A state purchasing office buys for railway works, road depots and the shops that train their welders. They make frames, brackets and gates in batches, and skilled welders are scarce. They need a two-station robotic arc welding cell with a positioner, so that one person loads work while the robot welds.

Cells move between depots, so each travels in one piece by lorry and fork truck. The depots' own fitters look after them, so wearing parts must come from open catalogues. Tenders are scored on price and upkeep together: this is a middle-priced product.

Controller, welding source and fixtures are bought apart. The servo supply is 200 V. Wire comes on EN ISO 544 S300 spools, torches have 5/8 inch power pins, floors take M12 anchors, and fork blades are 120 × 40 mm. The shops are indoors, with spatter and grinding dust. ISO 10218 applies.

The maker machines, folds, cuts, welds and paints, and has suppliers for mouldings, forgings, gears, castings, extrusions, heat treatment and electrical parts.

| Need | Target |
|---|---|
| Yearly volume | 100 |
| Work and fixture, each station | 500 kg, centre of gravity up to 150 mm off its turning axis |
| Their size | 1,600 mm long, turning in an 800 mm circle |
| Change of stations | 5 s at most |
| Full turn of the work | 6 s at most |
| Height of loading face | 1,050 mm at most |
| Robot's tool | 6 kg, centred 100 mm beyond its mounting face |
| Upright torch | reaches the turning axis over the work's full length |
| Return to a taught point | ±0.1 mm |
| Welding | 350 A at 60% duty |
| Direct sight of the arc from the loading place | none, eyes 1.5 to 1.8 m high |
| Robot arm | IP54 |
| Floor, robot parked | 4.8 × 3.6 m |
| Width on the lorry | 2.4 m |
| Mass | 2,400 kg |

# The design

**Changing places**

The heavy duty here belongs to the positioner, not the robot. Each station holds 500 kg up to 150 mm off its axis, a pull of 4,905 × 0.15 = 736 N m, and the two stations must change places in 5 s.

Two fixed stations either side of the robot would need no changing drive, but the operator would walk between two loading sides, each with its own guarding. A wheel on a horizontal axis keeps one loading side. With one station empty, though, 500 kg at about 0.45 m pulls 2,200 N m on its brake all day. On a vertical axis gravity pulls nothing round. I choose an H that swings about a vertical axis, with a work frame on each side and an arc screen on its centre beam.

The frame axes stand 800 mm from the swing axis and 960 mm high, so the clamping strips lie at 912 mm. A rolling frame sweeps a radius of about 420 mm and passes the saddle under the H with some 32 mm to spare. The work itself has 452 mm of free radius.

The robot's column stands 1,800 mm from the swing axis. Further in, the end beams would strike the parked shoulder, which they now pass by about 39 mm. Further out costs reach. The arm reaches 105 + 610 + √(680² + 195²) = 1,422 mm to its wrist centre. The neck is bent 28°, so an upright torch gets to about 1,540 mm. The end of the work's axis is √(1,000² + 800²) = 1,281 mm away.

**Carrying 500 kg on one side**

With one station loaded, the swing bearing sees 4,905 × 0.95 = 4,660 N m of tilt. Half of that twists each arm of the centre beam. A closed 250 mm square tube with 10 mm walls gives way by about 0.2 mm at the frame axis, before its windows are counted. The end beams are 250 × 150 × 12 tube.

Holding each frame at one end only would put 500 kg × 0.9 m, or 4.4 kN m, on its reducer. So each has a drive at one end and an idler at the other. The frame is 80 × 80 × 4 tube, 1,820 × 800 mm. With the load at mid-length and 150 mm to one side, the nearer side takes 4,905 × 510 / 720 = 3,474 N. It sees 3,474 × 1.74 / 4 = 1,511 N m, which is 54 N/mm² and 1.6 mm of sag, before the clamping strip stiffens it. Only the drive end holds the 736 N m, so the frame also twists, by about 0.8 mm at its sides. If it warms by 50 K it grows 1.1 mm. A toroidal roller bearing in the idler floats 3 mm each way and takes the tilt.

Skid, pedestal, column, beams and frames are S235 plate and tube, cut, sawn and welded. At 100 a year no casting pattern this large pays. Welding distorts them, so the seats for reducers, flanges, column and pedestal are faced afterwards, and dowels place the pedestal, column, end beams and arm.

**Torque, axis by axis**

- Swing: 14.3 N m × 225 × 0.8 gives about 2,500 N m. I estimate 2,400 kg m² fully loaded, so the H reaches 50°/s in 0.84 s and makes half a turn in 4.4 s.
- Frames: 736 N m from the work and about 97 from the frame, which hangs under its axis, make 833. The drive gives 7.2 × 161 × 0.8, rated 920.
- J2, arm stretched: about 430 N m from estimated link masses, against 580. The full 15.7 kg spool on the elbow would add 94, so it rides on the turret. The feeder stays on the elbow, near the torch.
- J3: about 120 N m against 165.
- J4 and J5: 6 kg at 0.2 m and the wrist's own weight make 13 N m, against 39 and 17.
- J6: the tool's weight is centred on its axis, so its 11 N m only start and stop it.
- J1 works only against inertia. About 51 kg m² on 265 N m gives 5 rad/s².

The swing, the frames and J1 to J3 have RV reducers, whose own main bearings carry the next link. J4 to J6 have strain wave units, which are lighter out there. Every axis motor has a spring brake to hold the work without power; the supplier must confirm the 833 / 161 = 5.2 N m that this takes at the frames.

**Getting the torch cable through**

A cable slung beside the arm is simpler, but would catch on a turning frame. I lead the 20 mm cable through a hollow J4 and an open-backed wrist. That leaves no room for a motor on the J6 axis. Its motor sits at the forearm's root and drives through a belt, a flat reducer on the J5 axis and a pair of mitre gears. J6 therefore turns when J5 does, and the controller must take that out.

Lower arm, elbow, forearm and wrist are sand castings in A356-T6. Their cored shapes would take many welds, and 100 a year doesn't repay a die. Base and turret are ductile iron: their weight loads no lifting axis, and they hold the gear seats stiffly.

**Current that must not cross a bearing**

The work turns, yet must return 350 A. Two copper-graphite brushes of 250 A each run on a brass ring at the idler. A stock spring of 1.25 mm wire presses each with (45 − 22) × 1.1 = 25 N, and still with 17 N once 8 mm has worn off. Phenolic laminate insulates the idler's bearing, the drive end of the frame and the torch mount. The feed drive and the whole feeder are insulated too.

**Cables**

The swing's cables twist through 180° over 1.03 m, or 175°/m, and are made for 180. J1's loop hangs in the column, 1.28 m long for 165°. The harness is clamped once in the lower arm, so J2 and J3 each get about 0.7 m to twist. The wrist motors' cables coil round J4 and only bend.

A fixed stop can't allow a full turn from end to end. A striker on the saddle therefore pushes a slider along a rod, and it meets a buffer about 2° past either end.

**Building and mending**

Skid, column and pedestal come first, then the swing gearhead, centre beam and end beams. The frame reducers take their dowels on the bench, so no press force crosses their bearings. The frames are lowered onto their brackets, and the brushes go in last through the beam windows. The arm is built from its base outward and lifts off with its harness: the cable loop passes through the column's head. Motors, reducers, bearings, seals, belts, torch and brushes with their springs are bought.

For moving, the forks enter 150 × 50 mm pockets. By estimated masses the centre of gravity lies about 50 mm from the middle between them. Even with the H turned a quarter and the frames upright, these overhang the skid by at least 280 mm on each side, so the truck needs forks longer than 1.2 m. The buyer must say whether the depots have them.

**Check against the brief**

- 500 kg at 150 mm: met by the frame drives, 833 of 920 N m. The swing gearhead's rating for 4,660 N m of tilt must be confirmed with its supplier.
- Work size: met, with a free circle of 904 mm and 1,903 mm between the brackets. Before a swing with work of full size, the arm must lift the torch's tip above 1,360 mm.
- Change of stations: 4.4 s by calculation with the arm already parked, met; to be timed.
- Full turn: 360 / 70 = 5.1 s of 6, met. With 2,600 − 833 N m on at most 500 × 0.4² = 80 kg m² of work, the run-up adds under 0.1 s.
- Loading face: 912 mm of 1,050, met.
- Tool of 6 kg: met on every axis, at J5 most narrowly with 13 of 17 N m.
- Torch reach: met along the axis, 1,281 of 1,540 mm. The frame's two far corners, 1,670 mm away, need a tilted torch.
- Return within ±0.1 mm: to be tested.
- 350 A: the brushes carry 500 A, the sockets at least 400 A and the torch 350 A, but its supplier must confirm the 60%. Heating of the lead inside the arm is to be tested.
- Sight of the arc: missed from far back. The screen tops out at 1,697 mm and stands between the arc and a loader in front of the frame. Its panes are tinted, not opaque, so their filter grade must be confirmed with the supplier. From about 1.2 m to either side of the middle, an arc at the work's end shows past the screen. Each cell therefore comes with two curtains for the site's fence, 0.6 m wide and 2 m high. They hang 1.7 m in front of the swing axis, from 1.2 m either side of the middle outward, and clear the turning H by about 0.5 m. From more than about 2.2 m away from the swing axis, a low arc would show under a bare beam. A skirt of 3 mm sheet is screwed under it on each side of the pedestal and hangs down to 550 mm, as the lowest arc is at 960 − 400 = 560 mm. The skirts must pass the pedestal and its switches, so they stop short of the saddle, and through the gaps beside and under the saddle a low arc still shows from that far back. Before release these gaps must be closed: a collar has to be worked out that clears the switches and the swing stop.
- IP54: to be tested. The arm's covers are sealed, but its harness runs loosely through open grommets into the lower arm, which holds no electrics but cables. Before release the test house must say whether that counts; if so, closed grommets have to be worked out. The positioner isn't sealed: its hoods are vented and its pedestal is open below, so whether its motors and brushes stand grinding dust is to be confirmed.
- Floor: about 4.15 × 3.19 m of 4.8 × 3.6, or 4.26 × 3.6 m with the curtains, met; their hangers mustn't stand out sideways.
- Lorry: 2.07 m of 2.4 with the H turned a quarter and the frames upright, met.
- Mass: 2,100 kg of 2,400 estimated, met; to be weighed.
- Supplies and site: met, with 200 V motors, an S300 hub, a 5/8 inch torch socket, feet for M12 anchors and pockets for 120 × 40 mm blades.
- Wearing parts from catalogues: met for brushes and their springs, bearings, seals and belts. Missed for the brass rings and J1's gear pair, which are made to our own drawings, and for the mitre gears, which are catalogue gears finished to them. Before release the buyer must settle whether drawings handed over with each cell will do for the rings and gears.
- ISO 10218: to be assessed on site, with the fence and the controller.
- Price: not costed; it has to be worked out before release, together with upkeep.

Some weak spots stay open. The swing's cables have little twist in hand, so their supplier must confirm their life at 175°/m, or the loop must grow. The 39 mm at the shoulder relies on the controller swinging the H only with the arm parked. J2's peak of 1,500 N m exceeds the 980 N m that J1's bearing takes in work, so the controller must hold the arm below that. The buyer must be asked to specify both for the controller, with a safety-rated lock on the swing. The swing stop I can't accept yet. A full-speed run brings ½ × 2,400 × 0.873² = 914 J; caught within half of a buffer's 60 mm, that peaks at some 61 kN, 28 mm up a lug of 40 × 30 mm, and bends it at about 280 N/mm². The motor's peak of 6,400 N m pushes with a further 21 kN all the way, which would raise the peak to some 104 kN. Before release the buffers and lugs must be made strong enough for this run with the motor still pushing, which is then to be tested. A longer stroke has to be worked out for that, and with its force the slider's horn and the striker too. The model doesn't have these changes yet: it still shows the weak buffers and lugs and the open gaps at the saddle, and it lacks the curtains.

design.py (build123d, millimetres) builds the pieces and their assembly, and ends with product, the parts list, where each made piece names the folder of its shop programs. Its other words: bodies: what moves as one, the first standing still; joins: how the copies of a body hold; joints: a tree, each at 0 in the pose drawn; stops: copies that meet at the end of a range; couples: gears, screws, belts and cables; followers: pushed along until they touch; cables: drawn only; order: each copy with the way it comes from, and how far; show: about six seconds of the product at work; pushed: stays until it is moved on; in_place: wound, tied or threaded where it sits; carries: the load of its use; yearly: how many are made in a year; spec: the ratings, loads, sizes and flows of such a product; drives: what moves each axis; tools: tool points with their payload; tolerances: datums, sizes and fits that matter, by piece. Part 1 of 7:

FILE: design.py
"""Two-station arc welding cell: a six-axis arm and a three-axis H positioner on one skid."""

import functools
import math
from bisect import bisect
from collections import defaultdict, namedtuple
from itertools import accumulate

from build123d import *


# Threads and screws
PITCH = {3: 0.5, 4: 0.7, 5: 0.8, 6: 1, 8: 1.25, 10: 1.5, 12: 1.75, 16: 2, 20: 2.5}
CLEARANCE = {3: 3.4, 4: 4.5, 5: 5.5, 6: 6.6, 8: 9, 10: 11, 12: 13.5, 16: 17.5}
COUNTERBORE = {3: 6.5, 4: 8, 5: 10, 6: 11, 8: 15, 10: 17.5, 12: 20, 16: 26}
CAP_HEAD = {3: 5.5, 4: 7, 5: 8.5, 6: 10, 8: 13, 10: 16, 12: 18, 16: 24}
BUTTON_HEAD = {4: 7.6, 5: 9.5, 6: 10.5, 8: 14}
HEX_KEY = {3: 2.5, 4: 3, 5: 4, 6: 5, 8: 6, 10: 8, 12: 10, 16: 14, 20: 17}
DRAFT = 1.2  # of all sand castings
PLAY = 0.04  # off every pilot that is fitted by hand
TIGHT = 0.02  # on bearing seats; half of it on the small ones
COVER_T = 3
FACING = 1.5  # depth of the seats that are milled after welding
DOWEL = (12, 30)  # ISO 2338, at every bolted joint that sets the torch to the work
DOWEL_FLOAT = 0.5  # each way, in a dowel's slot
PIN_HEAD, PIN_SHANK, PIN_LAND = (8, 10), (6, 9), 1.6  # DIN 6321 C, the relieved pin that sets the J3 reducer to the lower arm
EDGE_BREAK = 0.3  # brushed on folded sheet that is too large to tumble
PLUG_D, PLUG_PITCH, PLUG_L, PLUG_PROUD, PLUG_THREAD = 8, 1, 8, 2, 10  # grease plugs, DIN 906
MARK_D, MARK_DEPTH = 2.5, 4  # zero marks
SMALL_DOWEL = (4, 12)  # in the forearm and the wrist
WASHER = {4: (4.3, 9, 0.8), 5: (5.3, 10, 1), 6: (6.4, 12, 1.6)}  # ISO 7089
INPUT_SEAL, INPUT_WAY = (36, 52, 7), 44  # between the grease and each motor that lies level on a housing, and the shoulder behind it

# Skid
SKID_X, SKID_L, SKID_W = 800, 2460, 940
RAIL, RAIL_WALL, RAIL_R = 100, 6, 12
FOOT_PAD, FOOT_TAB = (150, 130, 20), (110, 170, 20)
FOOT_PITCH, FOOT_PAD_Y, FOOT_TAB_Y = 772, 560, 505
FOOT_JACK, FOOT_STUD, JACK_L, STUD_L = (-28, -562), (18, -535), 120, 75
FOOT_ANCHORS = [(s * 55, -47) for s in (-1, 1)]  # for M12 floor anchors
SKID_BOTTOM = FOOT_PAD[2] + FOOT_TAB[2]
SKID_TOP = SKID_BOTTOM + RAIL
SKID_INSIDE = SKID_W - 2 * RAIL
FORK_X, FORK, FORK_WALL = (-56, 849), (150, 50), 5
CROSS_X = (340, 1250)
DECK, DECK_X = (1614, 916, 5), 1211
PAD, PAD_AT, PAD_HOLES = (220, 220, 20), (285, 350), [(80, 80), (80, -80), (-80, 80)]
PAD_DOWEL = (80, 30)
BEARER, BEARER_X = (300, SKID_INSIDE, 25), 1780

# Column
COLUMN_X, COLUMN_TOP = 1800, 715
BOX, BOX_WALL, BOX_R = 250, 10, 15  # column and beams
COLUMN_FOOT, COLUMN_HEAD = (450, 450, 20), (340, 340, 20)
COLUMN_HOLES = [(x, y) for x in (-105, 0, 105) for y in (-185, 185)]
COLUMN_PAD, COLUMN_DOWELS = (260, 420, 10), [(52, 185), (-52, -185)]
HEAD_WINDOW, HEAD_WINDOW_X, HAND_HOLE_DROP = (200, 90), 15, 70  # the arm's cable loop is lowered through the head, and dressed through a hand hole
COLUMN_Z = SKID_TOP + COLUMN_PAD[2]
COLUMN_L = COLUMN_TOP - COLUMN_Z - COLUMN_FOOT[2] - COLUMN_HEAD[2]

# Pedestal
SOLE, SOLE_R, SOLE_WINDOW = (800, 900, 30), 40, (380, 520)
SOLE_CHAMFER = FACING + 0.5  # round its lower edge, and deep enough to outlast the facing of the lands
SOLE_Z = SKID_TOP + PAD[2] - FACING
WALL_Z, WALL_H, WALL_T = SOLE_Z + SOLE[2], 503 + FACING, 15
PEDESTAL_X, PEDESTAL_Y = 260, 335  # outer faces of the walls
RIB_FOOT, RIB_HEAD, RIB_KNEE, RIB_Y = 105, 12, 100, 208
TOP_PLATE, TOP_PLATE_R = (600, 720, 30), 100
PEDESTAL_TOP = WALL_Z + WALL_H + TOP_PLATE[2]
SIDE_COVER, SIDE_WINDOW, SIDE_COVER_Z, SIDE_SCREWS = (360, 300), (300, 240), 240, (166, 136)
ENTRY_PLATE, ENTRY_WINDOW, ENTRY_Z, ENTRY_SCREWS = (242, 142), (196, 100), 79, (110, 60)
SOCKET_PLATE, SOCKET_WINDOW, SOCKET_Z, SOCKET_SCREWS = (150, 90), (104, 76), 210, (66, 35)
RETURN_SOCKET_AT, SIGNAL_SOCKETS = (0, 19), [(-25, -22), (25, -22)]
BULKHEAD_D, RETURN_SOCKET_D, SIGNAL_SOCKET_D = 60, 30, 16
SWITCH_R, SWITCH_ANGLE, SWITCH_L = 378, 128, 75
SOLE_EARTH = (-70, -275)
ANCHOR, ANCHOR_AT, SWING_LOOP_Z = (170, 150, 10), (-150, -160, 400), 215  # where the swing's cables are held, and their loop turns

# Swing gearhead, hollow RV type
SWING_OD, SWING_PCD, SWING_FLANGE, SWING_BODY, SWING_DEPTH = 550, 510, 40, 460, 80
SWING_FACE, SWING_OUTPUT, SWING_NOSE, SWING_BORE, SWING_OFFSET, SWING_RATIO = 90, 446, 130, 70, 128, 225

# Swing stop: the striker pushes a slider along its rod, and that meets a buffer 2 degrees past either end of the range
SLIDE_R, SLIDE_HIGH, SLIDE_TRAVEL, SLIDE_ROD, SLIDE_BORE = 300, 28, 42, 30, 30.5
SLIDER, SLIDER_GAP, SLIDER_HORN, STRIKER = (50, 54, 40), 1.5, (30, 80), (30, 40, 29)
SWING_BUFFER, SLIDE_LUG = (54, 60), (40, 52, 30)
SLIDE_END = SLIDE_TRAVEL + SLIDER[0] / 2 + SWING_BUFFER[1]
SLIDE_REST = (SLIDER_HORN[0] + STRIKER[0]) / 2 + 1  # where a change of station leaves the slider

# The H
AXIS_Z, STATION_X = 960, 800
SADDLE_D, SADDLE_T, SADDLE_PCD, SADDLE_ANGLES = 730, 25, 416, (-45, -27, -9, 9, 27, 45)
SADDLE_Z = PEDESTAL_TOP + SWING_FACE - 2 * FACING
GUSSET_Y, GUSSET_T = 250, 20
CENTRE_L, FLANGE, BEAM_PAD_T, FLANGE_BORE = 2060, (350, 250, 25), 20, 150
FLANGE_HOLES = [(x, y) for x in (-152, 152) for y in (-100, 0, 100)]
FLANGE_DOWELS = [(152, 50), (-152, -50)]
OVAL_COVER, OVAL_WINDOW, OVAL_SCREWS = (270, 136), (200, 90), (95, 54)
SKIRT, SKIRT_CUT, SKIRT_Y, SKIRT_T, SKIRT_SCREWS = (630, 30, 279), 170, 380, 3, [(x, 16) for x in (40, 315, 590)]  # under the centre beam, down to 550 and cut back to pass the pedestal
BEAM_L, BEAM_W, BEAM_WALL = 1920, 150, 12
BEAM_FACE = CENTRE_L / 2 + FLANGE[2] + BEAM_PAD_T
BEAM_Y = BEAM_FACE + BEAM_W / 2
SEAT_Y, SEAT_D = BEAM_FACE + FACING, 212  # the faced seats of drives and idlers
BEAM_COVER, BEAM_WINDOW, BEAM_COVER_SCREWS = (250, 204), (200, 156), (112, 89)
DRIVE_BORE, DRIVE_PCD, MOTOR_WINDOW = 160, 184, (200, 180)
CAP_WALL, CAP_LUG, CAP_SCREWS = 6, (28, 96, 12), (15, 32)
HOOD_X, HOOD_FRONT, HOOD_DEPTH, HOOD_RUN, HOOD_T = 767, (255, 160), 100, (38, 28), 2
HOOD_LIP, HOOD_SCREWS, HOOD_VENTS, HOOD_VENT_PITCH = 20, (178, 70), 8, 30
GUARD_R, GUARD_D, GUARD_ANGLE, GUARD_BEND, GUARD_HOOK, GUARD_RUN = 1580, 28, 23, 56, 72, 56
STUB_X, STUB_D, STUB_PLATE, STUB_SCREWS, TUBE_WALL = 482, 28, (102, 102, 6), (36, 36), 2
COPE_D, COPE_EAR = GUARD_D + 0.3, 4  # the stubs are notched round the rail, and their ears end so far short of its middle
DOG_W, DOG_HEEL, DOG_SCREWS = 25, 332, (341, 356)
GRIP_D, GRIP_HOLES, MOTOR_CABLE_D, RETURN_CABLE_D = 110, (14, 12), 13, 21

# Fixture frames and their brackets; bracket heights run from the frame's axis
FRAME_L, FRAME_W, FRAME_TUBE, FRAME_WALL, FRAME_R, FRAME_DROP = 1820, 800, 80, 4, 8, 96
STRIP_W, STRIP_T, FRAME_VENT = 70, 8, 200
FRAME_PAD, FRAME_PAD_HOLES = (200, 80, 20), [(x, 0) for x in (-75, -25, 25, 75)]
PAD_INSULATOR_T, SHELF_WASHER, HEAVY_WASHER, WIDE_WASHER, SERRATED_T = 5, (13, 24, 2.5), (13, 30, 6), (6.4, 18, 1.6), 0.7
CLAMP_PLATE, SHELF_HOLE, SHELF_SLEEVE = (194, 70, 10), 17.5, (13.5, 17.3, 29.5)
BRACKET_W, BRACKET_T, BRACKET_TOP, BRACKET_Z = 200, 25, 75, 100
BRACKET_PCD, BRACKET_BORE, BRACKET_PILOT, RECESS = 90, 45, 120, 3
IDLER_PILOT = BRACKET_PILOT - 0.1
SHELF = (BRACKET_W, 122, 20)
SHELF_TOP = -FRAME_DROP - FRAME_TUBE / 2 - FRAME_PAD[2]
FRAME_END = FRAME_L / 2 - FRAME_TUBE / 2
SHELF_Y = SEAT_Y - BRACKET_Z - BRACKET_T - SHELF[1] / 2

# Drive and idler of a frame; z runs from their seats on the end beam toward the frame
HOUSING_D, HOUSING_SEAT, HOUSING_FLOOR, SPIGOT_L, HOUSING_GRIP = 250, 50, 21, 12, 10
HOUSING_FOOT, GREASE_ROOM, GREASE_FLOOR, HOUSING_PORT_Z = 4, 124, 6, 13
BONDED_SEAL = (10.7, 16, 1.5)  # under the screws that stand in the grease
IDLER_D, IDLER_FLANGE, IDLER_HUB, IDLER_L = 210, 35, 150, 67
IDLER_BEARING, IDLER_END = (65, 100, 35), -16  # toroidal roller bearing C4013, 3 mm of float each way
IDLER_BEARING_Z = IDLER_L - IDLER_BEARING[2]
SLEEVE_D, SLEEVE_FLOOR, SLEEVE_BORE, BEARING_CAP_T, BEARING_CAP_PCD = 112, 4, 92, 5, 132
IDLER_STUB, RING_D, RING_BORE, RING_T, RING_PCD, RING_PILOT = 64.5, 120, 40, 12, 55, 2
IDLER_SPACER = (65, 75, IDLER_BEARING_Z - IDLER_END - RING_PILOT - 0.5)
RING_FACE = IDLER_END - RING_T
RING_RELIEF = (128, 6)  # in the housing: 8 of air behind the ring, 5 at the end of the float
HOLDER_D, HOLDER_BACK, HOLDER_PCD, HOLDER_FLOOR, WASHER_T = 158, -78, 142, -68, 1.6
BRUSH_R, BRUSH_D, BRUSH_L, PIGTAIL_D = 45.5, 28, 18, 9.5
STRAP, STRAP_SCREWS, PIGTAIL_LUGS = (120, 50, 12), [(-48, 0), (48, 0)], [(-30, -13), (-30, 13)]
Lug = namedtuple("Lug", "screw palm thick reach barrel bore")
RETURN_LUG, PIGTAIL_LUG, EARTH_LUG = Lug(10, 32, 5.5, 70, 21, 15.5), Lug(8, 20, 4, 52, 14.5, 10), Lug(6, 10, 1.5, 24, 5.5, 3.8)  # DIN 46235
SPRING_D, SPRING_WIRE, SPRING_L = 17.25, 1.25, RING_FACE - BRUSH_L - HOLDER_FLOOR

# Arc screen, of 40 x 40 profile with 8 mm slots
PROFILE, SLOT, SLOT_LIP, SLOT_DEPTH = 40, 8.2, 4.3, 12
SCREEN_L, SCREEN_H, PANE_T, JOINT_PLATE, JOINT_T = 1970, 612, 6, 120, 5
CHANNEL_W, CHANNEL_BACK = 8.5, 3  # rubber round each pane, which lets it grow
SCREEN_Z = AXIS_Z + BOX / 2
POST_L, POST_Y = SCREEN_H - 2 * PROFILE, SCREEN_L / 2 - PROFILE / 2
OPENING = (POST_Y - PROFILE, POST_L)
PANE = tuple(side + 2 * (SLOT_DEPTH - CHANNEL_BACK) for side in OPENING)
CORNER_HOLES, TEE_HOLES = [(0, 0), (80, 0), (0, -80)], [(-40, 0), (40, 0), (0, -80)]
ANGLE_L, ANGLE_T, ANGLE_HOLE = 80, 5, 60

J2_X, J2_Z, LOWER_L, ELBOW_RISE, FOREARM_L = -105, 420, 610, 195, 680
LEAN, WRIST_BEND = 37, 64
ARM_FOOT, ARM_FOOT_HOLES = 18, [(x, y) for x in (-115, 115) for y in (-126, 126)]
ARM_DOWELS, SPOT = [(0, -139), (0, 139)], 2  # SPOT: what is milled off a cored face under a screw's head
BASE_H, BASE_WALL, BASE_ROOF, BASE_BACK, BASE_STOCK = 225, 9, 24, 142, 3
BASE_LOW = [(-124, -72), (-74, -127), (78, -127), (148, -74)]  # half the plan, at the foot
BASE_HIGH = [(-102, -62), (-62, -112), (72, -112), (143.5, -63)]  # and at the top
BASE_PLATE, BASE_WINDOW, BASE_PLATE_Z, BASE_PLATE_SCREWS = (116, 164), (86, 136), 112, (50, 73)
ARM_SOCKET_AT, ARM_SOCKET_D, POWER_SOCKET_AT, GAS_AT, BASE_BOARD_AT = (-14, -40), 40, (22, -6), (27, -50), (0, 42)
BASE_EARTH = (100, -30)
NICHE_X, NICHE_Y, NICHE_Z = 66, 111, (ARM_FOOT + 3, 100)  # over the rear foot screws
STOP_R, STOP_W, STOP_LUG = 138, 50, [(-163, 184), (-97, 126)]  # J1 stop: a lug cast on the base, with the corners of its underside
STOP_PIN, STOP_PIN_SUNK, BUFFER = (25, 65), 40, (45, 25)
TURRET_LUG, TURRET_LUG_Z = (116, 158, 22), 228  # from, to and width; it meets the buffer 1 degree past the range
TURRET_Z, TURRET_TOP, TURRET_R, CHAMBER_TOP, DRUM_R, DRUM_FACE = 255, 315, 100, 296, 96, 68
CHAMBER_D, CHAMBER_MOUTH, PINION_ROOM, SHAFT_WAY, MOTOR_RECESS = 152, 16, (56, 43), 60, 5
J2_GREASE_ROOM, J2_GREASE_FLOOR, J1_PORT_Z, J2_PORT_Y = 100, 28.5, 286, 32.5
J2_MOTOR_Y, SPOOL_PAD_Y, SPOOL_PAD_HOLES = 15, -102, [(-32, 283), (8, 283)]

# J1 reducer, hollow RV type, with its spur stage; z runs from the turret's underside
J1_OD, J1_PCD, J1_FLANGE, J1_BODY, J1_FACE, J1_CARRIER, J1_CARRIER_PCD, J1_RATIO = 190, 175, 15, 160, -33, 140, 104, 36.57
J1_BORE, J1_INPUT, J1_INPUT_TOP, J1_INPUT_PCD = 44, 70, 20, 57
J1_MODULE, J1_WHEEL, J1_PINION, J1_WIDTH, J1_MOTOR_ANGLE = 1.5, 91, 33, 16, 15
J1_CENTRES = J1_MODULE * (J1_WHEEL + J1_PINION) / 2
J1_TUBE, J1_TUBE_BORE, J1_TUBE_FLANGE, J1_TUBE_TAIL, J1_LINER_BORE, J1_LINER_FLANGE, J1_SEAL = 40, 36, 52, 12, 34, 1, (40, 52, 7)
J1_GRIP_Z, J1_GRIP_D, J1_LOOP_Z = CHAMBER_TOP + J1_SEAL[2] + 1, J1_TUBE + 2, -450  # the cables' loop turns low in the column
J1_ANCHOR_X, J1_ANCHOR_Z = 76, 3  # where the base holds the loop's fixed end
BACKLASH = 0.08

# Lower arm: x along it, z from its inner face; rows of x, y0, y1, z0, z1, fullness, parting
LOWER_Y, LOWER_T, LOWER_MID, LOWER_WALL, LOWER_FLOOR = 104, 66, 34, 7, 20
LOWER_ROWS = [(x, y0, y1, 5, 63, n, LOWER_MID) for x, y0, y1, n in [
    (-100, -100, 100, 4), (12, -100, 97, 4), (60, -104, 72, 3.8), (115, -108, 42, 3.4), (200, -110, 22, 3.2),
    (330, -99, 20, 3.2), (425, -85, 31, 3.2), (530, -72, 55, 3.6), (598, -70, 69, 4), (680, -70, 70, 4)]]
LOWER_ENDS = dict(start=(100, "z"), end=(70, "z"))
SHOULDER_CAP, ELBOW_CAP = (150, 126, 138), (116, 96, 106)  # pad, opening, screw circle
CLAMP_CAP, CLAMP_AT = (96, 72, 84), (250, -44, 38)  # the harness is held once, so that J2 and J3 each have 0.7 m to twist
HARNESS_HOLE, HARNESS_BORE, HARNESS_SLANT = 56, 48, 42  # it runs loose through both caps
LOAD_RING_T = 5  # steel, under the heads of the reducers' screws
LOWER_ISLAND, LOWER_DIMPLE = 44, (34, 10)  # where it is screwed to the machine's table, from either side

# J2 and J3 stops: a buffered pin in the lower arm meets the ears of a ring under the reducer's screws, 1.5 degrees past either end of the range.
# The pin's circle and its angle from the lower arm; the ring's bore and rim, the tips of its ears, and the angles of their faces in the reducer's frame
Stop = namedtuple("Stop", "r angle bore rim tip faces")
J2_STOP, J3_STOP = Stop(120, -33.5, 157, 97, 132, (141.5, 271.5)), Stop(100, 208, 121, 76, 112, (213, 296))
STOP_RING_T, EAR_LAND, EAR_RAMP, ARM_STOP_PIN, ARM_BUFFER, PILLAR_D = 10, 7, 32, (20, 65), (36, 25), 38

# Arm harness: two thick cables side by side, the gas hose in the groove between them, and two motor cables
HARNESS_D, GAS_D, TURRET_CABLE_D, CONTROL_D, WRIST_CABLE_D = 16, 6, 9, 6, 7
LANE, GAS_LIFT, J1_LANES_Y, J1_MOTOR_LANES = 8.2, 7.7, 3, (6.2, -10.6)
SQUEEZE = 0.8  # on the diameter of a rubber cord grip
GRIP_PLATE_T, GRIP_PLATE_RIM, GRIP_PLATE_SCREWS = 10, 5, (-16, 16)  # the plates that carry a cord grip

# Toothed belts and their pulleys, HTD 3M
Pulley, Belt = namedtuple("Pulley", "teeth bore hub"), namedtuple("Belt", "teeth large small")
BELT_PITCH, BELT_W, PULLEY_HUB, PULLEY_L, PULLEY_SCREW_L = 3, 9, 6, 18, 5
J4_PULLEY, J4_MOTOR_PULLEY = Pulley(72, 29, 50), Pulley(36, 14, 0)
LARGE_PULLEY, J6_PULLEY, SMALL_PULLEY = Pulley(40, 10, 0), Pulley(24, 10, 0), Pulley(24, 8, 16)
J4_BELT, J5_BELT, J6_BELT = Belt(121, J4_PULLEY, J4_MOTOR_PULLEY), Belt(193, LARGE_PULLEY, SMALL_PULLEY), Belt(225, J6_PULLEY, SMALL_PULLEY)

# Elbow, about J3
J3_SEAT, J3_DRUM_R, ELBOW_NEAR, ELBOW_FAR, ELBOW_SHELF = 72, 79, -100, 40, 84
BARREL_R, BARREL_FRONT, BARREL_BACK = 70, -227, -90
ELBOW_SIDE = [(0, 0, 64), (44, 71, 10), (-86, 91, -10), (-106, 150, 10), (-190, 150, 10), (-190, 122, 10)]
ELBOW_LID = [(0, 0, 62), (41, 67, 10), (-134, 67, 10)]
ELBOW_MOUTH = [(0, 0, 53), (28, 48, 12), (-88, 48, 12)]
ELBOW_LID_SCREWS = [(41, 68), (-45, 69), (-126, 66), (-74, 0), (40, -41)]
ELBOW_INLET, SHELF_SCREWS, FEED_HOLE, CABLE_WAY = (-140, 96), [(x, y) for x in (-14, 34) for y in (-70, 18)], (10, -26), 36
J4_MOTOR_ANGLE, J4_PLATE, J4_PLATE_SEAT, J4_PLATE_PCD, J4_TAKE_UP, J4_SHAFT_WAY = 216, (80, 6), 6.5, 62, 1.5, 42
J4_BELT_Z, J4_PULLEY_FACE = 18.5, (4.5, 15)  # from the elbow, and from the reducer's input
BULGE_R, BULGE_FRONT, BULGE_STEP_R, BULGE_STEP = 47, -202, 50.5, -160
GEAR_CASE_R, GEAR_CASE_T, GEAR_CASE_WEB, GEAR_CASE_PCD, GEAR_LID_T = 76, 28, 12, 116, 8
GEAR_LID_SCREWS = [(0, 78), (-78, -8), (-35, -76), (70, -35)]
GEAR_POCKET, GEAR_LID_DOWEL_PCD = (131, 78, 75), 142  # round the case's screws, the large pulley's belt and the motor

# J4 reducer, hollow strain wave unit 25; z runs from its seat toward the wrist
J4_SEAT, J4_OD, J4_PCD, J4_FLANGE, J4_BODY, J4_DEPTH, J4_RATIO = -115, 115, 102, 9, 90, 27.5, 50
J4_FACE, J4_OUTPUT, J4_OUTPUT_PCD, J4_BORE, J4_INPUT, J4_INPUT_END, J4_INPUT_PCD = 21, 76, 57, 29, 42, -33.5, 35.5
J4_BEARING, NECK_X, NECK_PILOT, NECK_PCD = (100, 125, 13), -232, 100, 78
ROLL_L = J4_SEAT - J4_FACE - NECK_X + RECESS
ROLL_BORE, ROLL_FOOT, ROLL_FLOOR, ROLL_WAIST, ROLL_HEAD, DRIVER_WAY, CABLE_SLOT = 31, 82, 10, 44, 23, 8, 11.5
LINER_D, LINER_BORE, LINER_PILOT, LINER_FLANGE, LINER_PCD, LINER_BUSH = 28, 25, 32, (52, 3), 42, (28.05, 32, ROLL_FLOOR)
TORCH_CABLE_D, WIRE_Z = 20, ELBOW_RISE

# The wrist's two motor cables lie side by side in a loose coil round the roll tube's waist. J4 winds it from a radius of 35 to one of 53
COIL_R, COIL_TURNS, COIL_START, COIL_LANE = 42, 2.5, 230, 7.5
COIL_INLET, COIL_WAY, COIL_GRIP = (-156, -10), 24, (125, 136)
NECK_LANE_R, NECK_LANE_ANGLES = 28, (270, 254)

# Forearm, about the wrist centre, x toward the elbow
FORK_IN, FORK_OUT, FORK_FLOOR, FOREARM_W, FORK_END, FORK_ROOT_R, NECK_R = 54, 72, 62, 98, 195, 20, 65
FOREARM_END = FOREARM_L + NECK_X
FOREARM_BORE, FOREARM_WALL, NECK_BORE, NECK_FLOOR, NECK_SEAT, GUIDE_D, GUIDE_WALL = 93, 10, 65, 14, 92, 30, 2
FOREARM_SIDE = [(0, 0, 51), (215, -490, -472), (418, -22, 10), (418, 50, 10), (358, 47, 30), (345, -1523, 1600)]
FOREARM_TAPER = [(362, FOREARM_W), (432, 60)]
SIDE_COVER_END, SIDE_COVER_WALL = 400, 3
FOREARM_SCREWS = [(60, 49), (60, -31), (186, 61), (186, -10), (356, 66), (356, -14)]
PULLEY_Y, WRIST_MOTOR_Z = 76, 40
MOTOR_PLATE, MOTOR_PLATE_SLOTS, WRIST_MOTOR_WINDOW = (76, 44, 5), (29, 12), (46, 42)
BELT_TAKE_UP = 2.5

# Drives of J5 and J6: one flat strain wave unit, size 20, on each side of the fork; z runs outward from the middle of the wrist
FLAT_OD, FLAT_PCD, FLAT_SEAT, FLAT_TOP, FLAT_RATIO = 90, 84, 60, 77, 50
FLAT_OUTPUT, FLAT_OUTPUT_PCD, FLAT_FACE = 69, 61.4, 58
WAVE_D, WAVE_BORE, WAVE_PCD, WAVE_Z = 49, 20, 26, (59, 65.3)
HUB_OD, HUB_BACK, HUB_PILOT, HUB_TIP, HUB_PCD, HUB_DOWEL_R, FORK_BORE = 73, 52.6, 44, 38, 24, 18, 74
J5_BEARING, J5_BEARING_Y = (50, 72, 12), 40  # on the J6 hub, where it carries the far side of the wrist
INPUT_BEARING, INPUT_BEARING_Y, INPUT_FLANGE, END_PLAY = (10, 19, 5), (53, 74), (32, 68), 0.3
INPUT_CAP, INPUT_CAP_BOSS = (93, 79.5), (26, 81)

# Wrist: z runs along J6 from the wrist centre
WRIST_HALF, WRIST_BARREL_R, WRIST_R, WRIST_L, WRIST_SLOT = 51.5, 44, 51, 86, 36
WRIST_THROAT = 20.5  # the wrist is open up to here, so that the torch cable keeps a radius of 60 at full bend
MITRE_MODULE, MITRE_TEETH, MITRE_FACE, MITRE_BACKLASH, SHIM_T = 2, 34, 8, 0.04, 0.5  # the pair that turns J6
MITRE_ROOM, MITRE_FLOOR, MITRE_HUB, PINION_WEB_Y, GEAR_WEB_Z, WRIST_PORT_Z = 73, 25.5, 56, 32, 37, 52
WRIST_ACCESS, WRIST_SCREW_Y, WRIST_SCREW_WAY = (35, 7), 27, 10.5  # the J5 hub's screws are driven through the far cheek, which is then capped
J6_BEARING, J6_BEARING_Z, J6_TRACK, J6_INNER_PCD, J6_OUTER_PCD, J6_SINK = (35, 95, 15), 69, 66, 45, 83, 4.4  # crossed rollers
J6_BORE, J6_SEAL = 31, (35, 42, 4)
TOOL_Z, TOOL_D, TOOL_PCD = 94, 68, 56
INSULATOR_D, INSULATOR_END, SENSOR_PCD = 106, 115, 88
INSULATOR_WEB, SENSOR_SPIGOT, CLAMP_RING, NUT_RING = 8, 68, (44, 66, 3), (77, INSULATOR_D, 5)  # the laminate lies between steel faces, at 10 N/mm2 at most
NECK_START, NECK_BEND_Z, NECK_BEND, NECK_BEND_R, NECK_TAIL, NECK_D = 292, 335, 28, 90, 85, 20

# Wire feeder, about J3
FEEDER_X, FEEDER_L, FEEDER_NEAR, FEEDER_FAR, FEEDER_TOP, FEEDER_SPLIT, FEEDER_T = 118, 266, -95, 70, 325, -16, 2
FEEDER_BRACKET, FEEDER_BRACKET_AT, FEEDER_PAD = (204, 150, 15), (74, -20), (200, 140, 15)
FEEDER_PAD_AT, FEEDER_SCREWS = (88, -16), [(x, y) for x in (62, 160) for y in (-66, -8)]
FEEDER_Z = ELBOW_SHELF + FEEDER_BRACKET[2] + FEEDER_PAD[2]
FEEDER_BACK_R, LID_R, CHEEK_Z, LID_OPEN = 16, 28, 218, 190
LATCH_AT, LATCH, LATCH_TRAVEL, LATCH_BITE, BOLT_TIP = (134, 168), (22, 40), 7, 5, -19.8
KEEPER = (50, LATCH_AT[1] + BOLT_TIP + LATCH_BITE - FEEDER_Z - FEEDER_T, 3)
FEED_LANES = [(0, 0, HARNESS_D), (0, 12, CONTROL_D), (0, -12, GAS_D)]  # through the floor
Bush = namedtuple("Bush", "screw hole length collar high")
FEEDER_BUSH = Bush(6, 11, 6, 24, 5)  # insulating
HINGE_X, HINGE_Z, HINGE_SCREWS, CLINCH_HOLE = (40, 190), FEEDER_TOP + 4.5, [(-12, 12), (12, 12)], 5.4
FEED_X, FEED_ROLL_D, FEED_SCREWS, VALVE_AT = 95, 37, [(60, 150), (130, 150), (60, 215), (130, 215)], (205, 290)
DRIVE_INSULATOR, DRIVE_INSULATOR_Z, DRIVE_INSULATOR_SCREWS, FEED_SCREW_GRIP = (136, 110, 15), 185, (60, 35), 4
TORCH_SOCKET_D, TORCH_SOCKET_L, WIRE_INLET_D, CONDUIT_D = 30, 44, 12, 8
SOCKET_HOLE, SOCKET_COLLAR, SOCKET_SHROUD = 38, (50, 4), 5  # laminate round the torch socket
POWER_PIN, PIN_FERRULE, PIN_SCREW_Z = (15.9, 40), 14, -30  # 5/8 inch power pin, as on Tweco No. 4 torches
SENSOR_SOCKET_D, SENSOR_SOCKET_AT, SENSOR_SOCKET_NOSE, SENSOR_PLUG = 12, (40, 245), 6, (10, 18, 14)  # for the torch cable's four control cores

SPOOL_AT, SPOOL_ARM_Y, SPOOL_ARM_ANGLE = (35, 366), -200, 60
SPOOL_ARM_W, SPOOL_ARM_T, SPOOL_ARM_RUN, SPOOL_FLAP, SPOOL_FLAP_ANGLE, SPOOL_FLAP_R, EYE_D = 84, 4, (-125, 195), 135, 77, 5, WIRE_INLET_D + 0.4
EYE_PLATE, EYE_PLATE_AT = (80, 40, 3), (22, 8)
SPOOL_D, SPOOL_W, SPOOL_BORE, SPOOL_CORE, SPOOL_Z = 300, 103, 52, 162, 12  # EN ISO 544 S300
HUB_D, HUB_FLANGE, HUB_NUT, DRIVE_PIN_R, DRIVE_PIN = 50, 110, (62, 14), 44.5, (9, 15)  # for its bore of 50.5 to 53 and its 10 mm driving hole
SHIELD_R, SHIELD_T, SHIELD_W, SHIELD_GAP, SHIELD_MOUTH = 166, 3, 108, (10, 75), 312
SPACER_D, SPACER_WALL = 22, 5
SPACER_L = SPOOL_PAD_Y - SPOOL_ARM_Y - SPOOL_ARM_T

# Tooling holes, by which the large pieces are screwed to the machine's table
TOOLING = {"Column bearer": (60, 300), "Column pad": (80, 120), "Column foot": (80, 80), "Pedestal sole": (220, 200), "Top plate": (150, 290), "Saddle": (150, 300), "Arm base": (45, 139),
           "Column head": (90, 90), "Beam flange": (100, 60), "Beam pad": (100, 60), "End beam": (STATION_X + 113, 30)}

# Encoder back-up board
BOARD, BOARD_HOLES, STANDOFF_L, PLUG_AT = (76, 44, 1.6), (33, 17), 10, (22, -11)
CELL_Y, CELL_PEG = 4, (-23.24, 6)  # holder for an AA cell

# AC servo motors: frame, over corners, pilot, bolt circle, screw, flange, body, encoder, shaft, shaft length, key
Servo = namedtuple("Servo", "frame corners pilot pcd screw flange body encoder shaft reach key")
SERVO_180 = Servo(180, 226, 114.3, 200, 12, 18, 215, 50, 35, 55, 10)
SERVO_130 = Servo(130, 164, 110, 145, 8, 12, 165, 45, 22, 40, 6)
SERVO_80 = Servo(80, 104, 70, 90, 6, 8, 118, 32, 19, 35, 6)
SERVO_60 = Servo(60, 78, 50, 70, 4, 7, 78, 22, 14, 25, 5)
SERVO_40 = Servo(40, 54, 30, 46, 4, 5, 82, 20, 8, 27, 0)

# RV reducers, about their seat with the output up
Reducer = namedtuple("Reducer", "od pcd screw flange body depth nose top output tip face tip_pcd tip_screw motor motor_z ratio dowel dowel_r")
FRAME_RV = Reducer(244, 226, 8, 20, 208, 27, 200, 38, 170, BRACKET_PILOT, BRACKET_Z + RECESS - HOUSING_SEAT, BRACKET_PCD, 12, SERVO_130, -HOUSING_SEAT - SPIGOT_L, 161, DOWEL, 50)
J2_RV = Reducer(190, 175, 8, 16, 160, 30, 156, 28, 138, 138, LOWER_Y + RECESS - DRUM_FACE, 104, 12, SERVO_130, J2_MOTOR_Y - DRUM_FACE, 102, (10, 24), 52)
J3_RV = Reducer(145, 133, 6, 14, 120, 24, 120, 26, 104, 104, LOWER_Y + RECESS - J3_SEAT, 76, 10, SERVO_80, -42, 105, (PIN_HEAD[0], 21), 38)
RV_DOWEL_ANGLE = 22.5

X, Y, Z = Vector(1, 0, 0), Vector(0, 1, 0), Vector(0, 0, 1)
UP, DOWN = (Align.CENTER, Align.CENTER, Align.MIN), (Align.CENTER, Align.CENTER, Align.MAX)


# ---------------------------------------------------------------- patterns and features

def polar(r, angle):
    return r * math.cos(math.radians(angle)), r * math.sin(math.radians(angle))


def circle_of(n, pcd, start=None, about=(0, 0)):
    """n points on a bolt circle; without start they straddle the x axis."""
    turns = [(180 / n if start is None else start) + 360 * k / n for k in range(n)]
    return [(about[0] + x, about[1] + y) for x, y in (polar(pcd / 2, a) for a in turns)]


def corners(half, about=(0, 0)):
    return [(about[0] + i * half[0], about[1] + j * half[1]) for i in (-1, 1) for j in (-1, 1)]


def on_x(x, points):
    return [(x, a, b) for a, b in points]


def on_y(y, points):
    return [(a, y, b) for a, b in points]


def on_z(z, points):
    return [(a, b, z) for a, b in points]


def stand(origin, z, x=None):
    """The place at origin whose z and x point those ways."""
    z = Vector(z)
    return Location(Plane(origin, x_dir=x or (Y if abs(z.X) > 0.9 else X), z_dir=z))


def seats(points, way):
    """Places for holes and screws that go in along way."""
    return [stand(p, -way) for p in points]


def holes(points, way, d, depth):
    with Locations(*seats(points, way)):
        Cylinder(d / 2, depth, align=DOWN, mode=Mode.SUBTRACT)


def screw_holes(points, way, m, depth, sink=0):
    """Clearance holes for M m, counterbored sink deep."""
    holes(points, way, CLEARANCE[m], depth)
    if sink:
        holes(points, way, COUNTERBORE[m], sink)


def sunk_holes(points, way, m, depth):
    """Clearance holes, countersunk for ISO 10642."""
    holes(points, way, CLEARANCE[m], depth)
    with Locations(*seats(points, way)):
        Cone(m / 2, 1.12 * m, 0.62 * m, align=DOWN, mode=Mode.SUBTRACT)


def tooling_holes(name, depth):
    screw_holes(on_z(0, corners(TOOLING[name])), Z, 6, depth)


def grease_ports(ports):
    """Each is a mouth, a way and a depth: the plug's thread, and the tap drill's hole on to the gears."""
    for mouth, way, depth in ports:
        holes([mouth], way, PLUG_D, min(PLUG_THREAD, depth))
        holes([mouth], way, PLUG_D - PLUG_PITCH, depth)


def zero_marks(marks):
    """Drilled dots on both sides of a joint. They line up at home, which finds the motor's turn; its encoder gives the rest."""
    for mouth, way in marks:
        holes([mouth], way, MARK_D, MARK_DEPTH)


def dowel_slot(at, angle, d):
    """The second fit of a pair only sets the angle: it is drawn out toward the first, so that their distance is free."""
    return wrap([(at[0] + x, at[1] + y, (d + TIGHT) / 2) for x, y in (polar(s * DOWEL_FLOAT, angle) for s in (-1, 1))])


def radial(r, angle, z):
    """A point on a cylinder about z, and the way in from there."""
    return (*polar(r, angle), z), -Vector(*polar(1, angle))


def boss(point, way, d, length, taper=0, mode=Mode.ADD):
    extrude(stand(point, way) * Face(Wire.make_circle(d / 2)), length, dir=way, taper=taper, mode=mode)


def block(x, y, z, mode=Mode.ADD):
    """A box between two values on each axis."""
    with Locations((sum(x) / 2, sum(y) / 2, sum(z) / 2)):
        Box(abs(x[1] - x[0]), abs(y[1] - y[0]), abs(z[1] - z[0]), mode=mode)


def polygon(points):
    """A face through the points; a third number breaks that corner by so much."""
    out = []
    for before, here, after in zip(points[-1:] + points, points, points[1:] + points[:1]):
        p = Vector(*here[:2])
        out += [p + (Vector(*q[:2]) - p).normalized() * here[2] for q in (before, after)] if len(here) > 2 else [p]
    face = Face(Wire.make_polygon(out))
    return face if face.normal_at().Z > 0 else Face(Wire.make_polygon(out[::-1]))


def wrap(circles, inset=0):
    """The face that a band encloses, laid anticlockwise round circles (x, y, r); a negative r makes a hollow curve."""
    circles = [(Vector(x, y), r - inset) for x, y, r in circles]
    normals = []
    for (a, ra), (b, rb) in zip(circles, circles[1:] + circles[:1]):
        normals.append(math.atan2((b - a).Y, (b - a).X) - math.acos((ra - rb) / (b - a).length))
    edges, ray = [], lambda t: Vector(math.cos(t), math.sin(t))
    for k, (c, r) in enumerate(circles):
        t0, t1, (b, rb) = normals[k - 1], normals[k], circles[(k + 1) % len(circles)]
        sweep = (t1 - t0) % math.tau if r > 0 else -((t0 - t1) % math.tau)
        edges.append(Edge.make_three_point_arc(c + ray(t0) * r, c + ray(t0 + sweep / 2) * r, c + ray(t1) * r))
        edges.append(Edge.make_line(c + ray(t1) * r, b + ray(t1) * rb))
    return Face(Wire(edges))


def rounded_box(size, r, about=(0, 0)):
    return wrap([(about[0] + i * (size[0] / 2 - r), about[1] + j * (size[1] / 2 - r), r) for i, j in ((1, -1), (1, 1), (-1, 1), (-1, -1))])


def disc(d, about=(0, 0)):
    return Pos(*about) * Face(Wire.make_circle(d / 2))


def along_x(face, x0, x1, mode=Mode.ADD, taper=0):
    """Extrudes a face drawn in y and z."""
    extrude(Plane.YZ.offset(x0) * face, abs(x1 - x0), dir=X * math.copysign(1, x1 - x0), taper=taper, mode=mode)


def along_y(face, y0, y1, mode=Mode.ADD, taper=0):
    """Extrudes a face drawn in x and z."""
    flat = Plane.XZ.offset(-y0) * face
    extrude(flat if y1 < y0 else -flat, abs(y1 - y0), dir=Y * math.copysign(1, y1 - y0), taper=taper, mode=mode)


def along_z(face, z0, z1, mode=Mode.ADD, taper=0):
    flat = Pos(0, 0, z0) * face
    extrude(flat if z1 > z0 else -flat, abs(z1 - z0), dir=Z * math.copysign(1, z1 - z0), taper=taper, mode=mode)


def drafted(face, near, far):
    """A body with that side view, drafted both ways from a parting at y = 0."""
    with BuildPart() as p:
        for y in (near, far):
            if y:
                along_y(face, 0, y, taper=DRAFT)
    return p.part


def blend(part, r):
    """Fillets every inside corner."""
    sides, nooks = defaultdict(list), []
    for face in part.faces():
        for edge in face.edges():
            sides[edge].append(face)
    for edge, faces in sides.items():
        a, b = (face.normal_at(edge @ 0.5) for face in (faces[0], faces[-1]))
        if a.dot(b) < 0.94 and part.is_inside(edge @ 0.5 + (a - b).normalized() * 0.2):
            nooks.append(edge)
    fillet(nooks, r)


def turned(profile, place=Location(), mode=Mode.ADD):
    """Revolves points (r, z, chamfer) about z."""
    revolve(place * (Plane.XZ * polygon(profile)), Axis.Z.located(place), mode=mode)


def ring(bore, outside, z0, z1, mode=Mode.ADD):
    turned([(bore / 2, z0), (outside / 2, z0), (outside / 2, z1), (bore / 2, z1)], mode=mode)


def box_tube(w, h, wall, r, length, mitred=False):
    """Hollow section along x, w wide in y; mitres shorten its +y side."""
    along_x(rounded_box((w, h), r), -length / 2, length / 2)
    along_x(rounded_box((w - 2 * wall, h - 2 * wall), r - wall), -length / 2, length / 2, Mode.SUBTRACT)
    if mitred:
        for s in (-1, 1):
            along_z(polygon([(s * (length / 2 + 1), -w / 2 - 1), (s * (length / 2 + 1), w / 2 + 1), (s * (length / 2 - w - 1), w / 2 + 1)]), -h, h, Mode.SUBTRACT)


def plate(size, r=3):
    along_z(rounded_box(size, r), 0, size[2])


def cover(size, r, screws, m):
    along_z(rounded_box(size, r), 0, COVER_T)
    screw_holes(on_z(0, corners(screws)), Z, m, COVER_T)


def keyway(servo, play):
    """DIN 6885, with round corners, from the axis outward."""
    deep = servo.shaft / 2 + 0.47 * servo.key
    return rounded_box((deep, servo.key + play), 0.5, (deep / 2, 0))


def keyed_bore(servo, z0, z1, play=0):
    """The bore for a motor's shaft and key."""
    holes([(0, 0, z0)], Z, servo.shaft + PLAY, z1 - z0)
    along_z(keyway(servo, play), z0, z1, Mode.SUBTRACT)


def gear_face(module, teeth):
    """Involute teeth of 20 degrees, one of them on +x."""
    pitch = module * teeth / 2
    base, root, tip = pitch * math.cos(math.radians(20)), pitch - 1.25 * module, pitch + module
    involute = lambda r: math.tan(a := math.acos(min(base / r, 1))) - a
    half = lambda r: math.degrees((math.pi * module / 2 - BACKLASH) / (2 * pitch) + involute(pitch) - involute(r))
    edges = []
    for k in range(teeth):
        a, radii = 360 * k / teeth, (root, pitch, tip)
        rise, fall = [polar(r, a - half(r)) for r in radii], [polar(r, a + half(r)) for r in radii[::-1]]
        edges += [Edge.make_three_point_arc(*rise), Edge.make_line(rise[2], fall[0]), Edge.make_three_point_arc(*fall), Edge.make_line(fall[2], polar(root, a + 360 / teeth - half(root)))]
    return Face(Wire(edges))


def pulley_r(pulley):
    return pulley.teeth * BELT_PITCH / math.tau


def belt_centres(belt):
    """The distance at which a belt is taut on its two pulleys."""
    big, small, c = pulley_r(belt.large), pulley_r(belt.small), belt.teeth * BELT_PITCH / 2
    for _ in range(20):
        a = math.asin((big - small) / c)
        c = (belt.teeth * BELT_PITCH - big * (math.pi + 2 * a) - small * (math.pi - 2 * a)) / (2 * math.cos(a))
    return c


def grip_plate(hole, reach):
    """Carries a cord grip; it is screwed on by its edge, which lies reach from the hole along x."""
    half = hole / 2 + GRIP_PLATE_RIM
    along_z(polygon([(-half, -half, 10), (reach, -half), (reach, half), (-half, half, 10)]), 0, GRIP_PLATE_T)
    holes([(0, 0, 0)], Z, hole, GRIP_PLATE_T)
    holes([(reach, y, GRIP_PLATE_T / 2) for y in GRIP_PLATE_SCREWS], -X, 5, 13)


# A flap of folded sheet hangs on the edge from a to b, to its right; its face has x outward and y along the edge.
Flap = namedtuple("Flap", "face a b angle radius flaps", defaults=[()])


def flap_root(flap):
    run = Vector(*flap.b) - Vector(*flap.a)
    return Pos(*flap.a) * Rot(0, 0, math.degrees(math.atan2(run.Y, run.X)) - 90), run.length


def folded(face, flaps, t, place=Location(), brushed=False, bends=()):
    """Sheet of thickness t on face, with its flaps bent up (+) or down (-). If it is brushed, its free edges are broken; bends are the middles of the others."""
    sheet, bends = Solid.extrude(face, Z * t), [*bends, *[(Vector(flap.a) + Vector(flap.b)) / 2 for flap in flaps]]
    free = [edge for edge in sheet.edges().filter_by(Plane.XY) if brushed and edge.length > t and all((edge.center() - bend).cross(Z).length > 0.01 for bend in bends)]
    add(place * (sheet.chamfer(EDGE_BREAK, None, free) if free else sheet))
    for flap in flaps:
        root, width = flap_root(flap)
        root, pivot = place * root, t + flap.radius if flap.angle > 0 else -flap.radius
        hinge = Axis((0, 0, pivot), Y * -math.copysign(1, flap.angle)).located(root)
        revolve(root * (Plane.YZ * polygon([(0, 0), (width, 0), (width, t), (0, t)])), hinge, abs(flap.angle))
        folded(flap.face, flap.flaps, t, root * Pos(0, 0, pivot) * Rot(0, -flap.angle, 0) * Pos(0, 0, -pivot), brushed, [Y * width / 2])


def panel(length, width):
    return polygon([(0, 0), (length, 0), (length, width), (0, width)])


# ---------------------------------------------------------------- sculpted bodies

def section(x, y0, y1, z0, z1, n, mid, slope, side):
    """The outline across X at x: y0 to y1 wide at height mid, z0 to z1 high. n: 2 an ellipse, 3 full, 6 nearly square; (above, below) if they differ. Both halves lean in from mid by slope, the draft."""
    y, half, edges = (y0 + y1) / 2, (y1 - y0) / 2, []
    for high, power in zip((z1 - mid, z0 - mid), n if isinstance(n, tuple) else (n, n)):
        if abs(high) < 1e-6:
            edges.append(Edge.make_line((x, y1, mid), (x, y0, mid)))
            continue
        lean = min(slope * abs(high), 0.6 * half)
        turns = [k * math.pi / 400 for k in range(401)]
        rise = [abs(math.sin(t)) ** (2 / power) if 0 < k < 400 else 0 for k, t in enumerate(turns)]
        fine = [Vector(x, y + (half - lean * r) * math.copysign(abs(math.cos(t)) ** (2 / power), math.cos(t)), mid + high * r) for t, r in zip(turns, rise)]
        run = [0, *accumulate((b - a).length for a, b in zip(fine, fine[1:]))]
        spots = [(bisect(run, s := run[-1] * k / 12) - 1, s) for k in range(1, 12)]
        points = [fine[0], *(fine[i] + (fine[i + 1] - fine[i]) * ((s - run[i]) / (run[i + 1] - run[i])) for i, s in spots), fine[-1]]
        ways = [Vector(0, -lean, way * high).normalized() * (run[-1] / 12) for way in (1, -1)]
        edges.append(Edge.make_spline(points, ways, parameters=list(range(13)), scale=False))
    return Wire([edges[side < 0], Edge.make_line((x, y0, mid), (x, y1, mid))] if side else edges)


def rounded(s, depth, how):
    """Rows that close the end s over depth: a "dome", a barrel about "y" or "z" (which narrows at its tip, for draft), or "flat" with an edge of that radius."""
    x, y0, y1, z0, z1, n, mid = s
    y, out = (y0 + y1) / 2, []
    for f in (0.12, 0.2, 0.3, 0.4, 0.5, 0.6, 0.7, 0.8, 0.87, 0.93, 0.97, 0.99, 1):
        fy, fz = {"dome": (f, f), "y": (1, f), "z": (f, 1 - (1 - f) ** 4 * 1.3), "flat": (1, 1)}[how]
        edge = abs(depth) * (1 - f) * (how == "flat")
        out.append((x + depth * (1 - math.sqrt(1 - f * f)), y + (y0 - y) * fy + edge, y + (y1 - y) * fy - edge, mid + (z0 - mid) * fz + edge, mid + (z1 - mid) * fz - edge, n, mid))
    return out


def even(rows):
    """Rows at even steps, on curves that pass through the given ones and never overshoot them: a loft through uneven sections bulges."""
    flat = [(*r[:5], *(r[5] if isinstance(r[5], tuple) else (r[5], r[5])), r[6]) for r in rows]
    steps = [math.hypot(b[0] - a[0], max(abs(v - u) for u, v in zip(a[1:5], b[1:5]))) for a, b in zip(flat, flat[1:])]
    rates = [[(v - u) / h for u, v in zip(a, b)] for a, b, h in zip(flat, flat[1:], steps)]
    slopes = [rates[0], *([2 * p * q / (p + q) if p * q > 0 else 0 for p, q in zip(a, b)] for a, b in zip(rates, rates[1:])), rates[-1]]
    out, count = [], min(max(round(sum(steps) / 15), 20), 40)
    for i in range(count):
        s, k = i * sum(steps) / (count - 1), 0
        while k < len(steps) - 1 and s > steps[k]:
            s, k = s - steps[k], k + 1
        t, h = s / steps[k], steps[k]
        r = [(1 + 2 * t) * (1 - t) ** 2 * a + t * (1 - t) ** 2 * h * p + t * t * (3 - 2 * t) * b + t * t * (t - 1) * h * q for a, b, p, q in zip(flat[k], flat[k + 1], slopes[k], slopes[k + 1])]
        out.append((*r[:5], (r[5], r[6]), r[7]))
    return out

def laid(rows, wall, start, end, past):
    rows = [(*r[:5], r[5] if len(r) > 5 else 2.5, r[6] if len(r) > 6 else (r[3] + r[4]) / 2) for r in rows]
    if wall:
        slope = lambda k, i: (rows[min(k + 1, len(rows) - 1)][i] - rows[max(k - 1, 0)][i]) / (rows[min(k + 1, len(rows) - 1)][0] - rows[max(k - 1, 0)][0])
        rows = [(r[0], *(r[i] + wall * math.hypot(1, slope(k, i)) * (1 if i % 2 else -1) for i in range(1, 5)), *r[5:]) for k, r in enumerate(rows)]
    for way, how in ((1, start), (-1, end)):
        first, rest = (rows[0], rows[1:]) if way > 0 else (rows[-1], rows[-2::-1])
        first = (first[0] + way * (wall if how else -past * bool(wall)), *first[1:])
        rows = ((rounded(first, way * max(how[0] - wall, 1), how[1]) if how else [first]) + rest)[::way]
    return even(rows)


def lofted(rows, wall=0.0, start=None, end=None, side=0, past=1.0, draft=1.5, at=Plane.XY):
    """A smooth solid along X through rows (x, y0, y1, z0, z1, n, mid); n and mid may be left off; mid = z0 (a flat bottom) is for solid bodies with square or dome ends only.
    start, end: (depth, "dome", "y", "z" or "flat") closes that end inside the first or last x, round or with an edge radius, and the next row lies further in than depth; None cuts it square and leaves it open.
    With wall: the room inside, which runs past an open end. side: 1 or -1 gives only what lies above or below mid; a room then reaches 1 past it, so that a half shell is the one less the other. at: where X, Y and Z lie."""
    rows = [(*r[:6], r[6] - side * bool(wall)) for r in laid(rows, wall, start, end, past)]
    near = [(rows[max(k - 1, 0)], rows[min(k + 1, len(rows) - 1)]) for k in range(len(rows))]
    steep = [min(math.hypot(1, max(abs(b[1] - a[1]), abs(b[2] - a[2])) / (b[0] - a[0])), 4) for a, b in near]
    return Solid.make_loft([at * section(*r, math.tan(math.radians(draft)) * s, side) for r, s in zip(rows, steep)])


# ---------------------------------------------------------------- skid and column

def make_side_rail():
    with BuildPart() as p:
        box_tube(RAIL, RAIL, RAIL_WALL, RAIL_R, SKID_L, mitred=True)
        for x in FORK_X:
            along_y(rounded_box(FORK, 6, (x - SKID_X, 0)), -RAIL, RAIL, Mode.SUBTRACT)
    return p.part


def make_end_rail():
    with BuildPart() as p:
        box_tube(RAIL, RAIL, RAIL_WALL, RAIL_R, SKID_W, mitred=True)
    return p.part


def make_cross_tube():
    with BuildPart() as p:
        box_tube(RAIL, RAIL, RAIL_WALL, RAIL_R, SKID_INSIDE)
        holes([(0, 0, -RAIL / 2)], Z, 6, RAIL_WALL)  # vent
    return p.part


def make_fork_tube():
    with BuildPart() as p:
        box_tube(FORK[0] + 2 * FORK_WALL, FORK[1] + 2 * FORK_WALL, FORK_WALL, 2 * FORK_WALL, SKID_INSIDE)
    return p.part


def make_column_bearer():
    with BuildPart() as p:
        plate(BEARER, 8)
        holes(on_z(0, [(x + COLUMN_X - BEARER_X, y) for x, y in COLUMN_HOLES]), Z, 16, BEARER[2])
        tooling_holes("Column bearer", BEARER[2])
    return p.part


DECK_TOOLING = corners((185, 185), (COLUMN_X - DECK_X, 0))  # under the column's foot


def make_deck():
    with BuildPart() as p:
        plate(DECK, 6)
        along_z(rounded_box((COLUMN_PAD[0] + 24, COLUMN_PAD[1] + 24), 12, (COLUMN_X - DECK_X, 0)), 0, DECK[2], Mode.SUBTRACT)  # with room for the pad's weld
        screw_holes(on_z(0, DECK_TOOLING), Z, 6, DECK[2])
    return p.part


def make_column_pad():
    with BuildPart() as p:  # stands through the deck, and is faced with the pedestal's pads
        plate(COLUMN_PAD, 6)
        screw_holes(on_z(0, COLUMN_HOLES), Z, 16, COLUMN_PAD[2])
        holes(on_z(0, COLUMN_DOWELS), Z, DOWEL[0] - TIGHT, COLUMN_PAD[2])
        tooling_holes("Column pad", COLUMN_PAD[2])
    return p.part


def make_pedestal_pad():
    with BuildPart() as p:
        plate(PAD, 6)
        holes(on_z(0, PAD_HOLES), Z, 16, PAD[2])
        holes(on_z(0, [PAD_DOWEL]), Z, DOWEL[0] - TIGHT, PAD[2])
    return p.part


def make_foot_tab():
    with BuildPart() as p:
        plate(FOOT_TAB, 6)
        holes([(FOOT_JACK[0], FOOT_JACK[1] + FOOT_TAB_Y, 0)], Z, 20, FOOT_TAB[2])
        screw_holes([(FOOT_STUD[0], FOOT_STUD[1] + FOOT_TAB_Y, 0)], Z, 12, FOOT_TAB[2])
    return p.part


def make_foot_pad():
    with BuildPart() as p:
        plate(FOOT_PAD, 6)
        holes([(FOOT_STUD[0], FOOT_STUD[1] + FOOT_PAD_Y, 0)], Z, 12, FOOT_PAD[2])
        screw_holes(on_z(0, FOOT_ANCHORS), Z, 12, FOOT_PAD[2])
    return p.part


def make_column_foot():
    with BuildPart() as p:
        plate(COLUMN_FOOT, 8)
        screw_holes(on_z(COLUMN_FOOT[2], COLUMN_HOLES), -Z, 16, COLUMN_FOOT[2], 12)
        holes(on_z(0, COLUMN_DOWELS), Z, DOWEL[0] - TIGHT, COLUMN_FOOT[2])
        tooling_holes("Column foot", COLUMN_FOOT[2])
    return p.part


HAND_HOLE = rounded_box(BEAM_WINDOW, 20, (-HAND_HOLE_DROP, 0))


def make_column_tube():
    with BuildPart() as p:
        box_tube(BOX, BOX, BOX_WALL, BOX_R, COLUMN_L)
        along_y(HAND_HOLE, 0, BOX, Mode.SUBTRACT)
        holes(on_y(BOX / 2, corners(BEAM_COVER_SCREWS, (-HAND_HOLE_DROP, 0))), -Y, 6, BOX_WALL)
    return p.part


def make_column_head():
    with BuildPart() as p:
        plate(COLUMN_HEAD, 25)
        along_z(rounded_box(HEAD_WINDOW, 30, (HEAD_WINDOW_X, 0)), 0, COLUMN_HEAD[2], Mode.SUBTRACT)
        holes(on_z(0, ARM_DOWELS), Z, DOWEL[0] - TIGHT, COLUMN_HEAD[2])
        holes(on_z(0, ARM_FOOT_HOLES), Z, 16, COLUMN_HEAD[2])
        tooling_holes("Column head", COLUMN_HEAD[2])
    return p.part


# ---------------------------------------------------------------- pedestal

SOLE_HOLES = [(i * (PAD_AT[0] + x), j * (PAD_AT[1] + y)) for i in (-1, 1) for j in (-1, 1) for x, y in PAD_HOLES]
SOLE_DOWELS = [(s * (PAD_AT[0] + PAD_DOWEL[0]), s * (PAD_AT[1] + PAD_DOWEL[1])) for s in (-1, 1)]
SOLE_LANDS = [rounded_box((PAD[0] + 24, PAD[1] + 24), 12, at) for at in corners((PAD_AT[0] + 8, PAD_AT[1] + 8))]
SWITCHES = circle_of(2, 2 * SWITCH_R, SWITCH_ANGLE)


def make_pedestal_sole():
    with BuildPart() as p:
        plate(SOLE, SOLE_R)
        chamfer(p.edges().group_by(Axis.Z)[0], SOLE_CHAMFER)
        along_z(rounded_box(SOLE_WINDOW, 50), 0, SOLE[2], Mode.SUBTRACT)
        screw_holes(on_z(SOLE[2], SOLE_HOLES), -Z, 16, SOLE[2], 17)
        holes(on_z(0, SOLE_DOWELS), Z, DOWEL[0] - TIGHT, SOLE[2])
        for land in SOLE_LANDS:  # faced after welding
            along_z(land, 0, FACING, Mode.SUBTRACT)
        holes(on_z(SOLE[2], [SOLE_EARTH]), -Z, 6, 14)
        tooling_holes("Pedestal sole", SOLE[2])
    return p.part


WALL_TOOLING = corners((PEDESTAL_X - WALL_T / 2, 100), (0, WALL_H / 2))  # shut in between the ribs and the side walls


def ribbed_wall():
    """A cross wall whose ends run on as ribs."""
    half = [(PEDESTAL_X + RIB_FOOT, 0), (PEDESTAL_X + RIB_FOOT, RIB_KNEE), (PEDESTAL_X + RIB_HEAD, WALL_H)]
    along_z(polygon(half + [(-x, y) for x, y in half[::-1]]), 0, WALL_T)
    screw_holes(on_z(0, WALL_TOOLING), Z, 6, WALL_T)


def make_front_wall():
    with BuildPart() as p:
        ribbed_wall()
        for window, z, screws in ((ENTRY_WINDOW, ENTRY_Z, ENTRY_SCREWS), (SOCKET_WINDOW, SOCKET_Z, SOCKET_SCREWS)):
            along_z(rounded_box(window, 10, (0, z)), 0, WALL_T, Mode.SUBTRACT)
            holes(on_z(0, corners(screws, (0, z))), Z, 6, WALL_T)
    return p.part


def make_rear_wall():
    with BuildPart() as p:
        ribbed_wall()
    return p.part
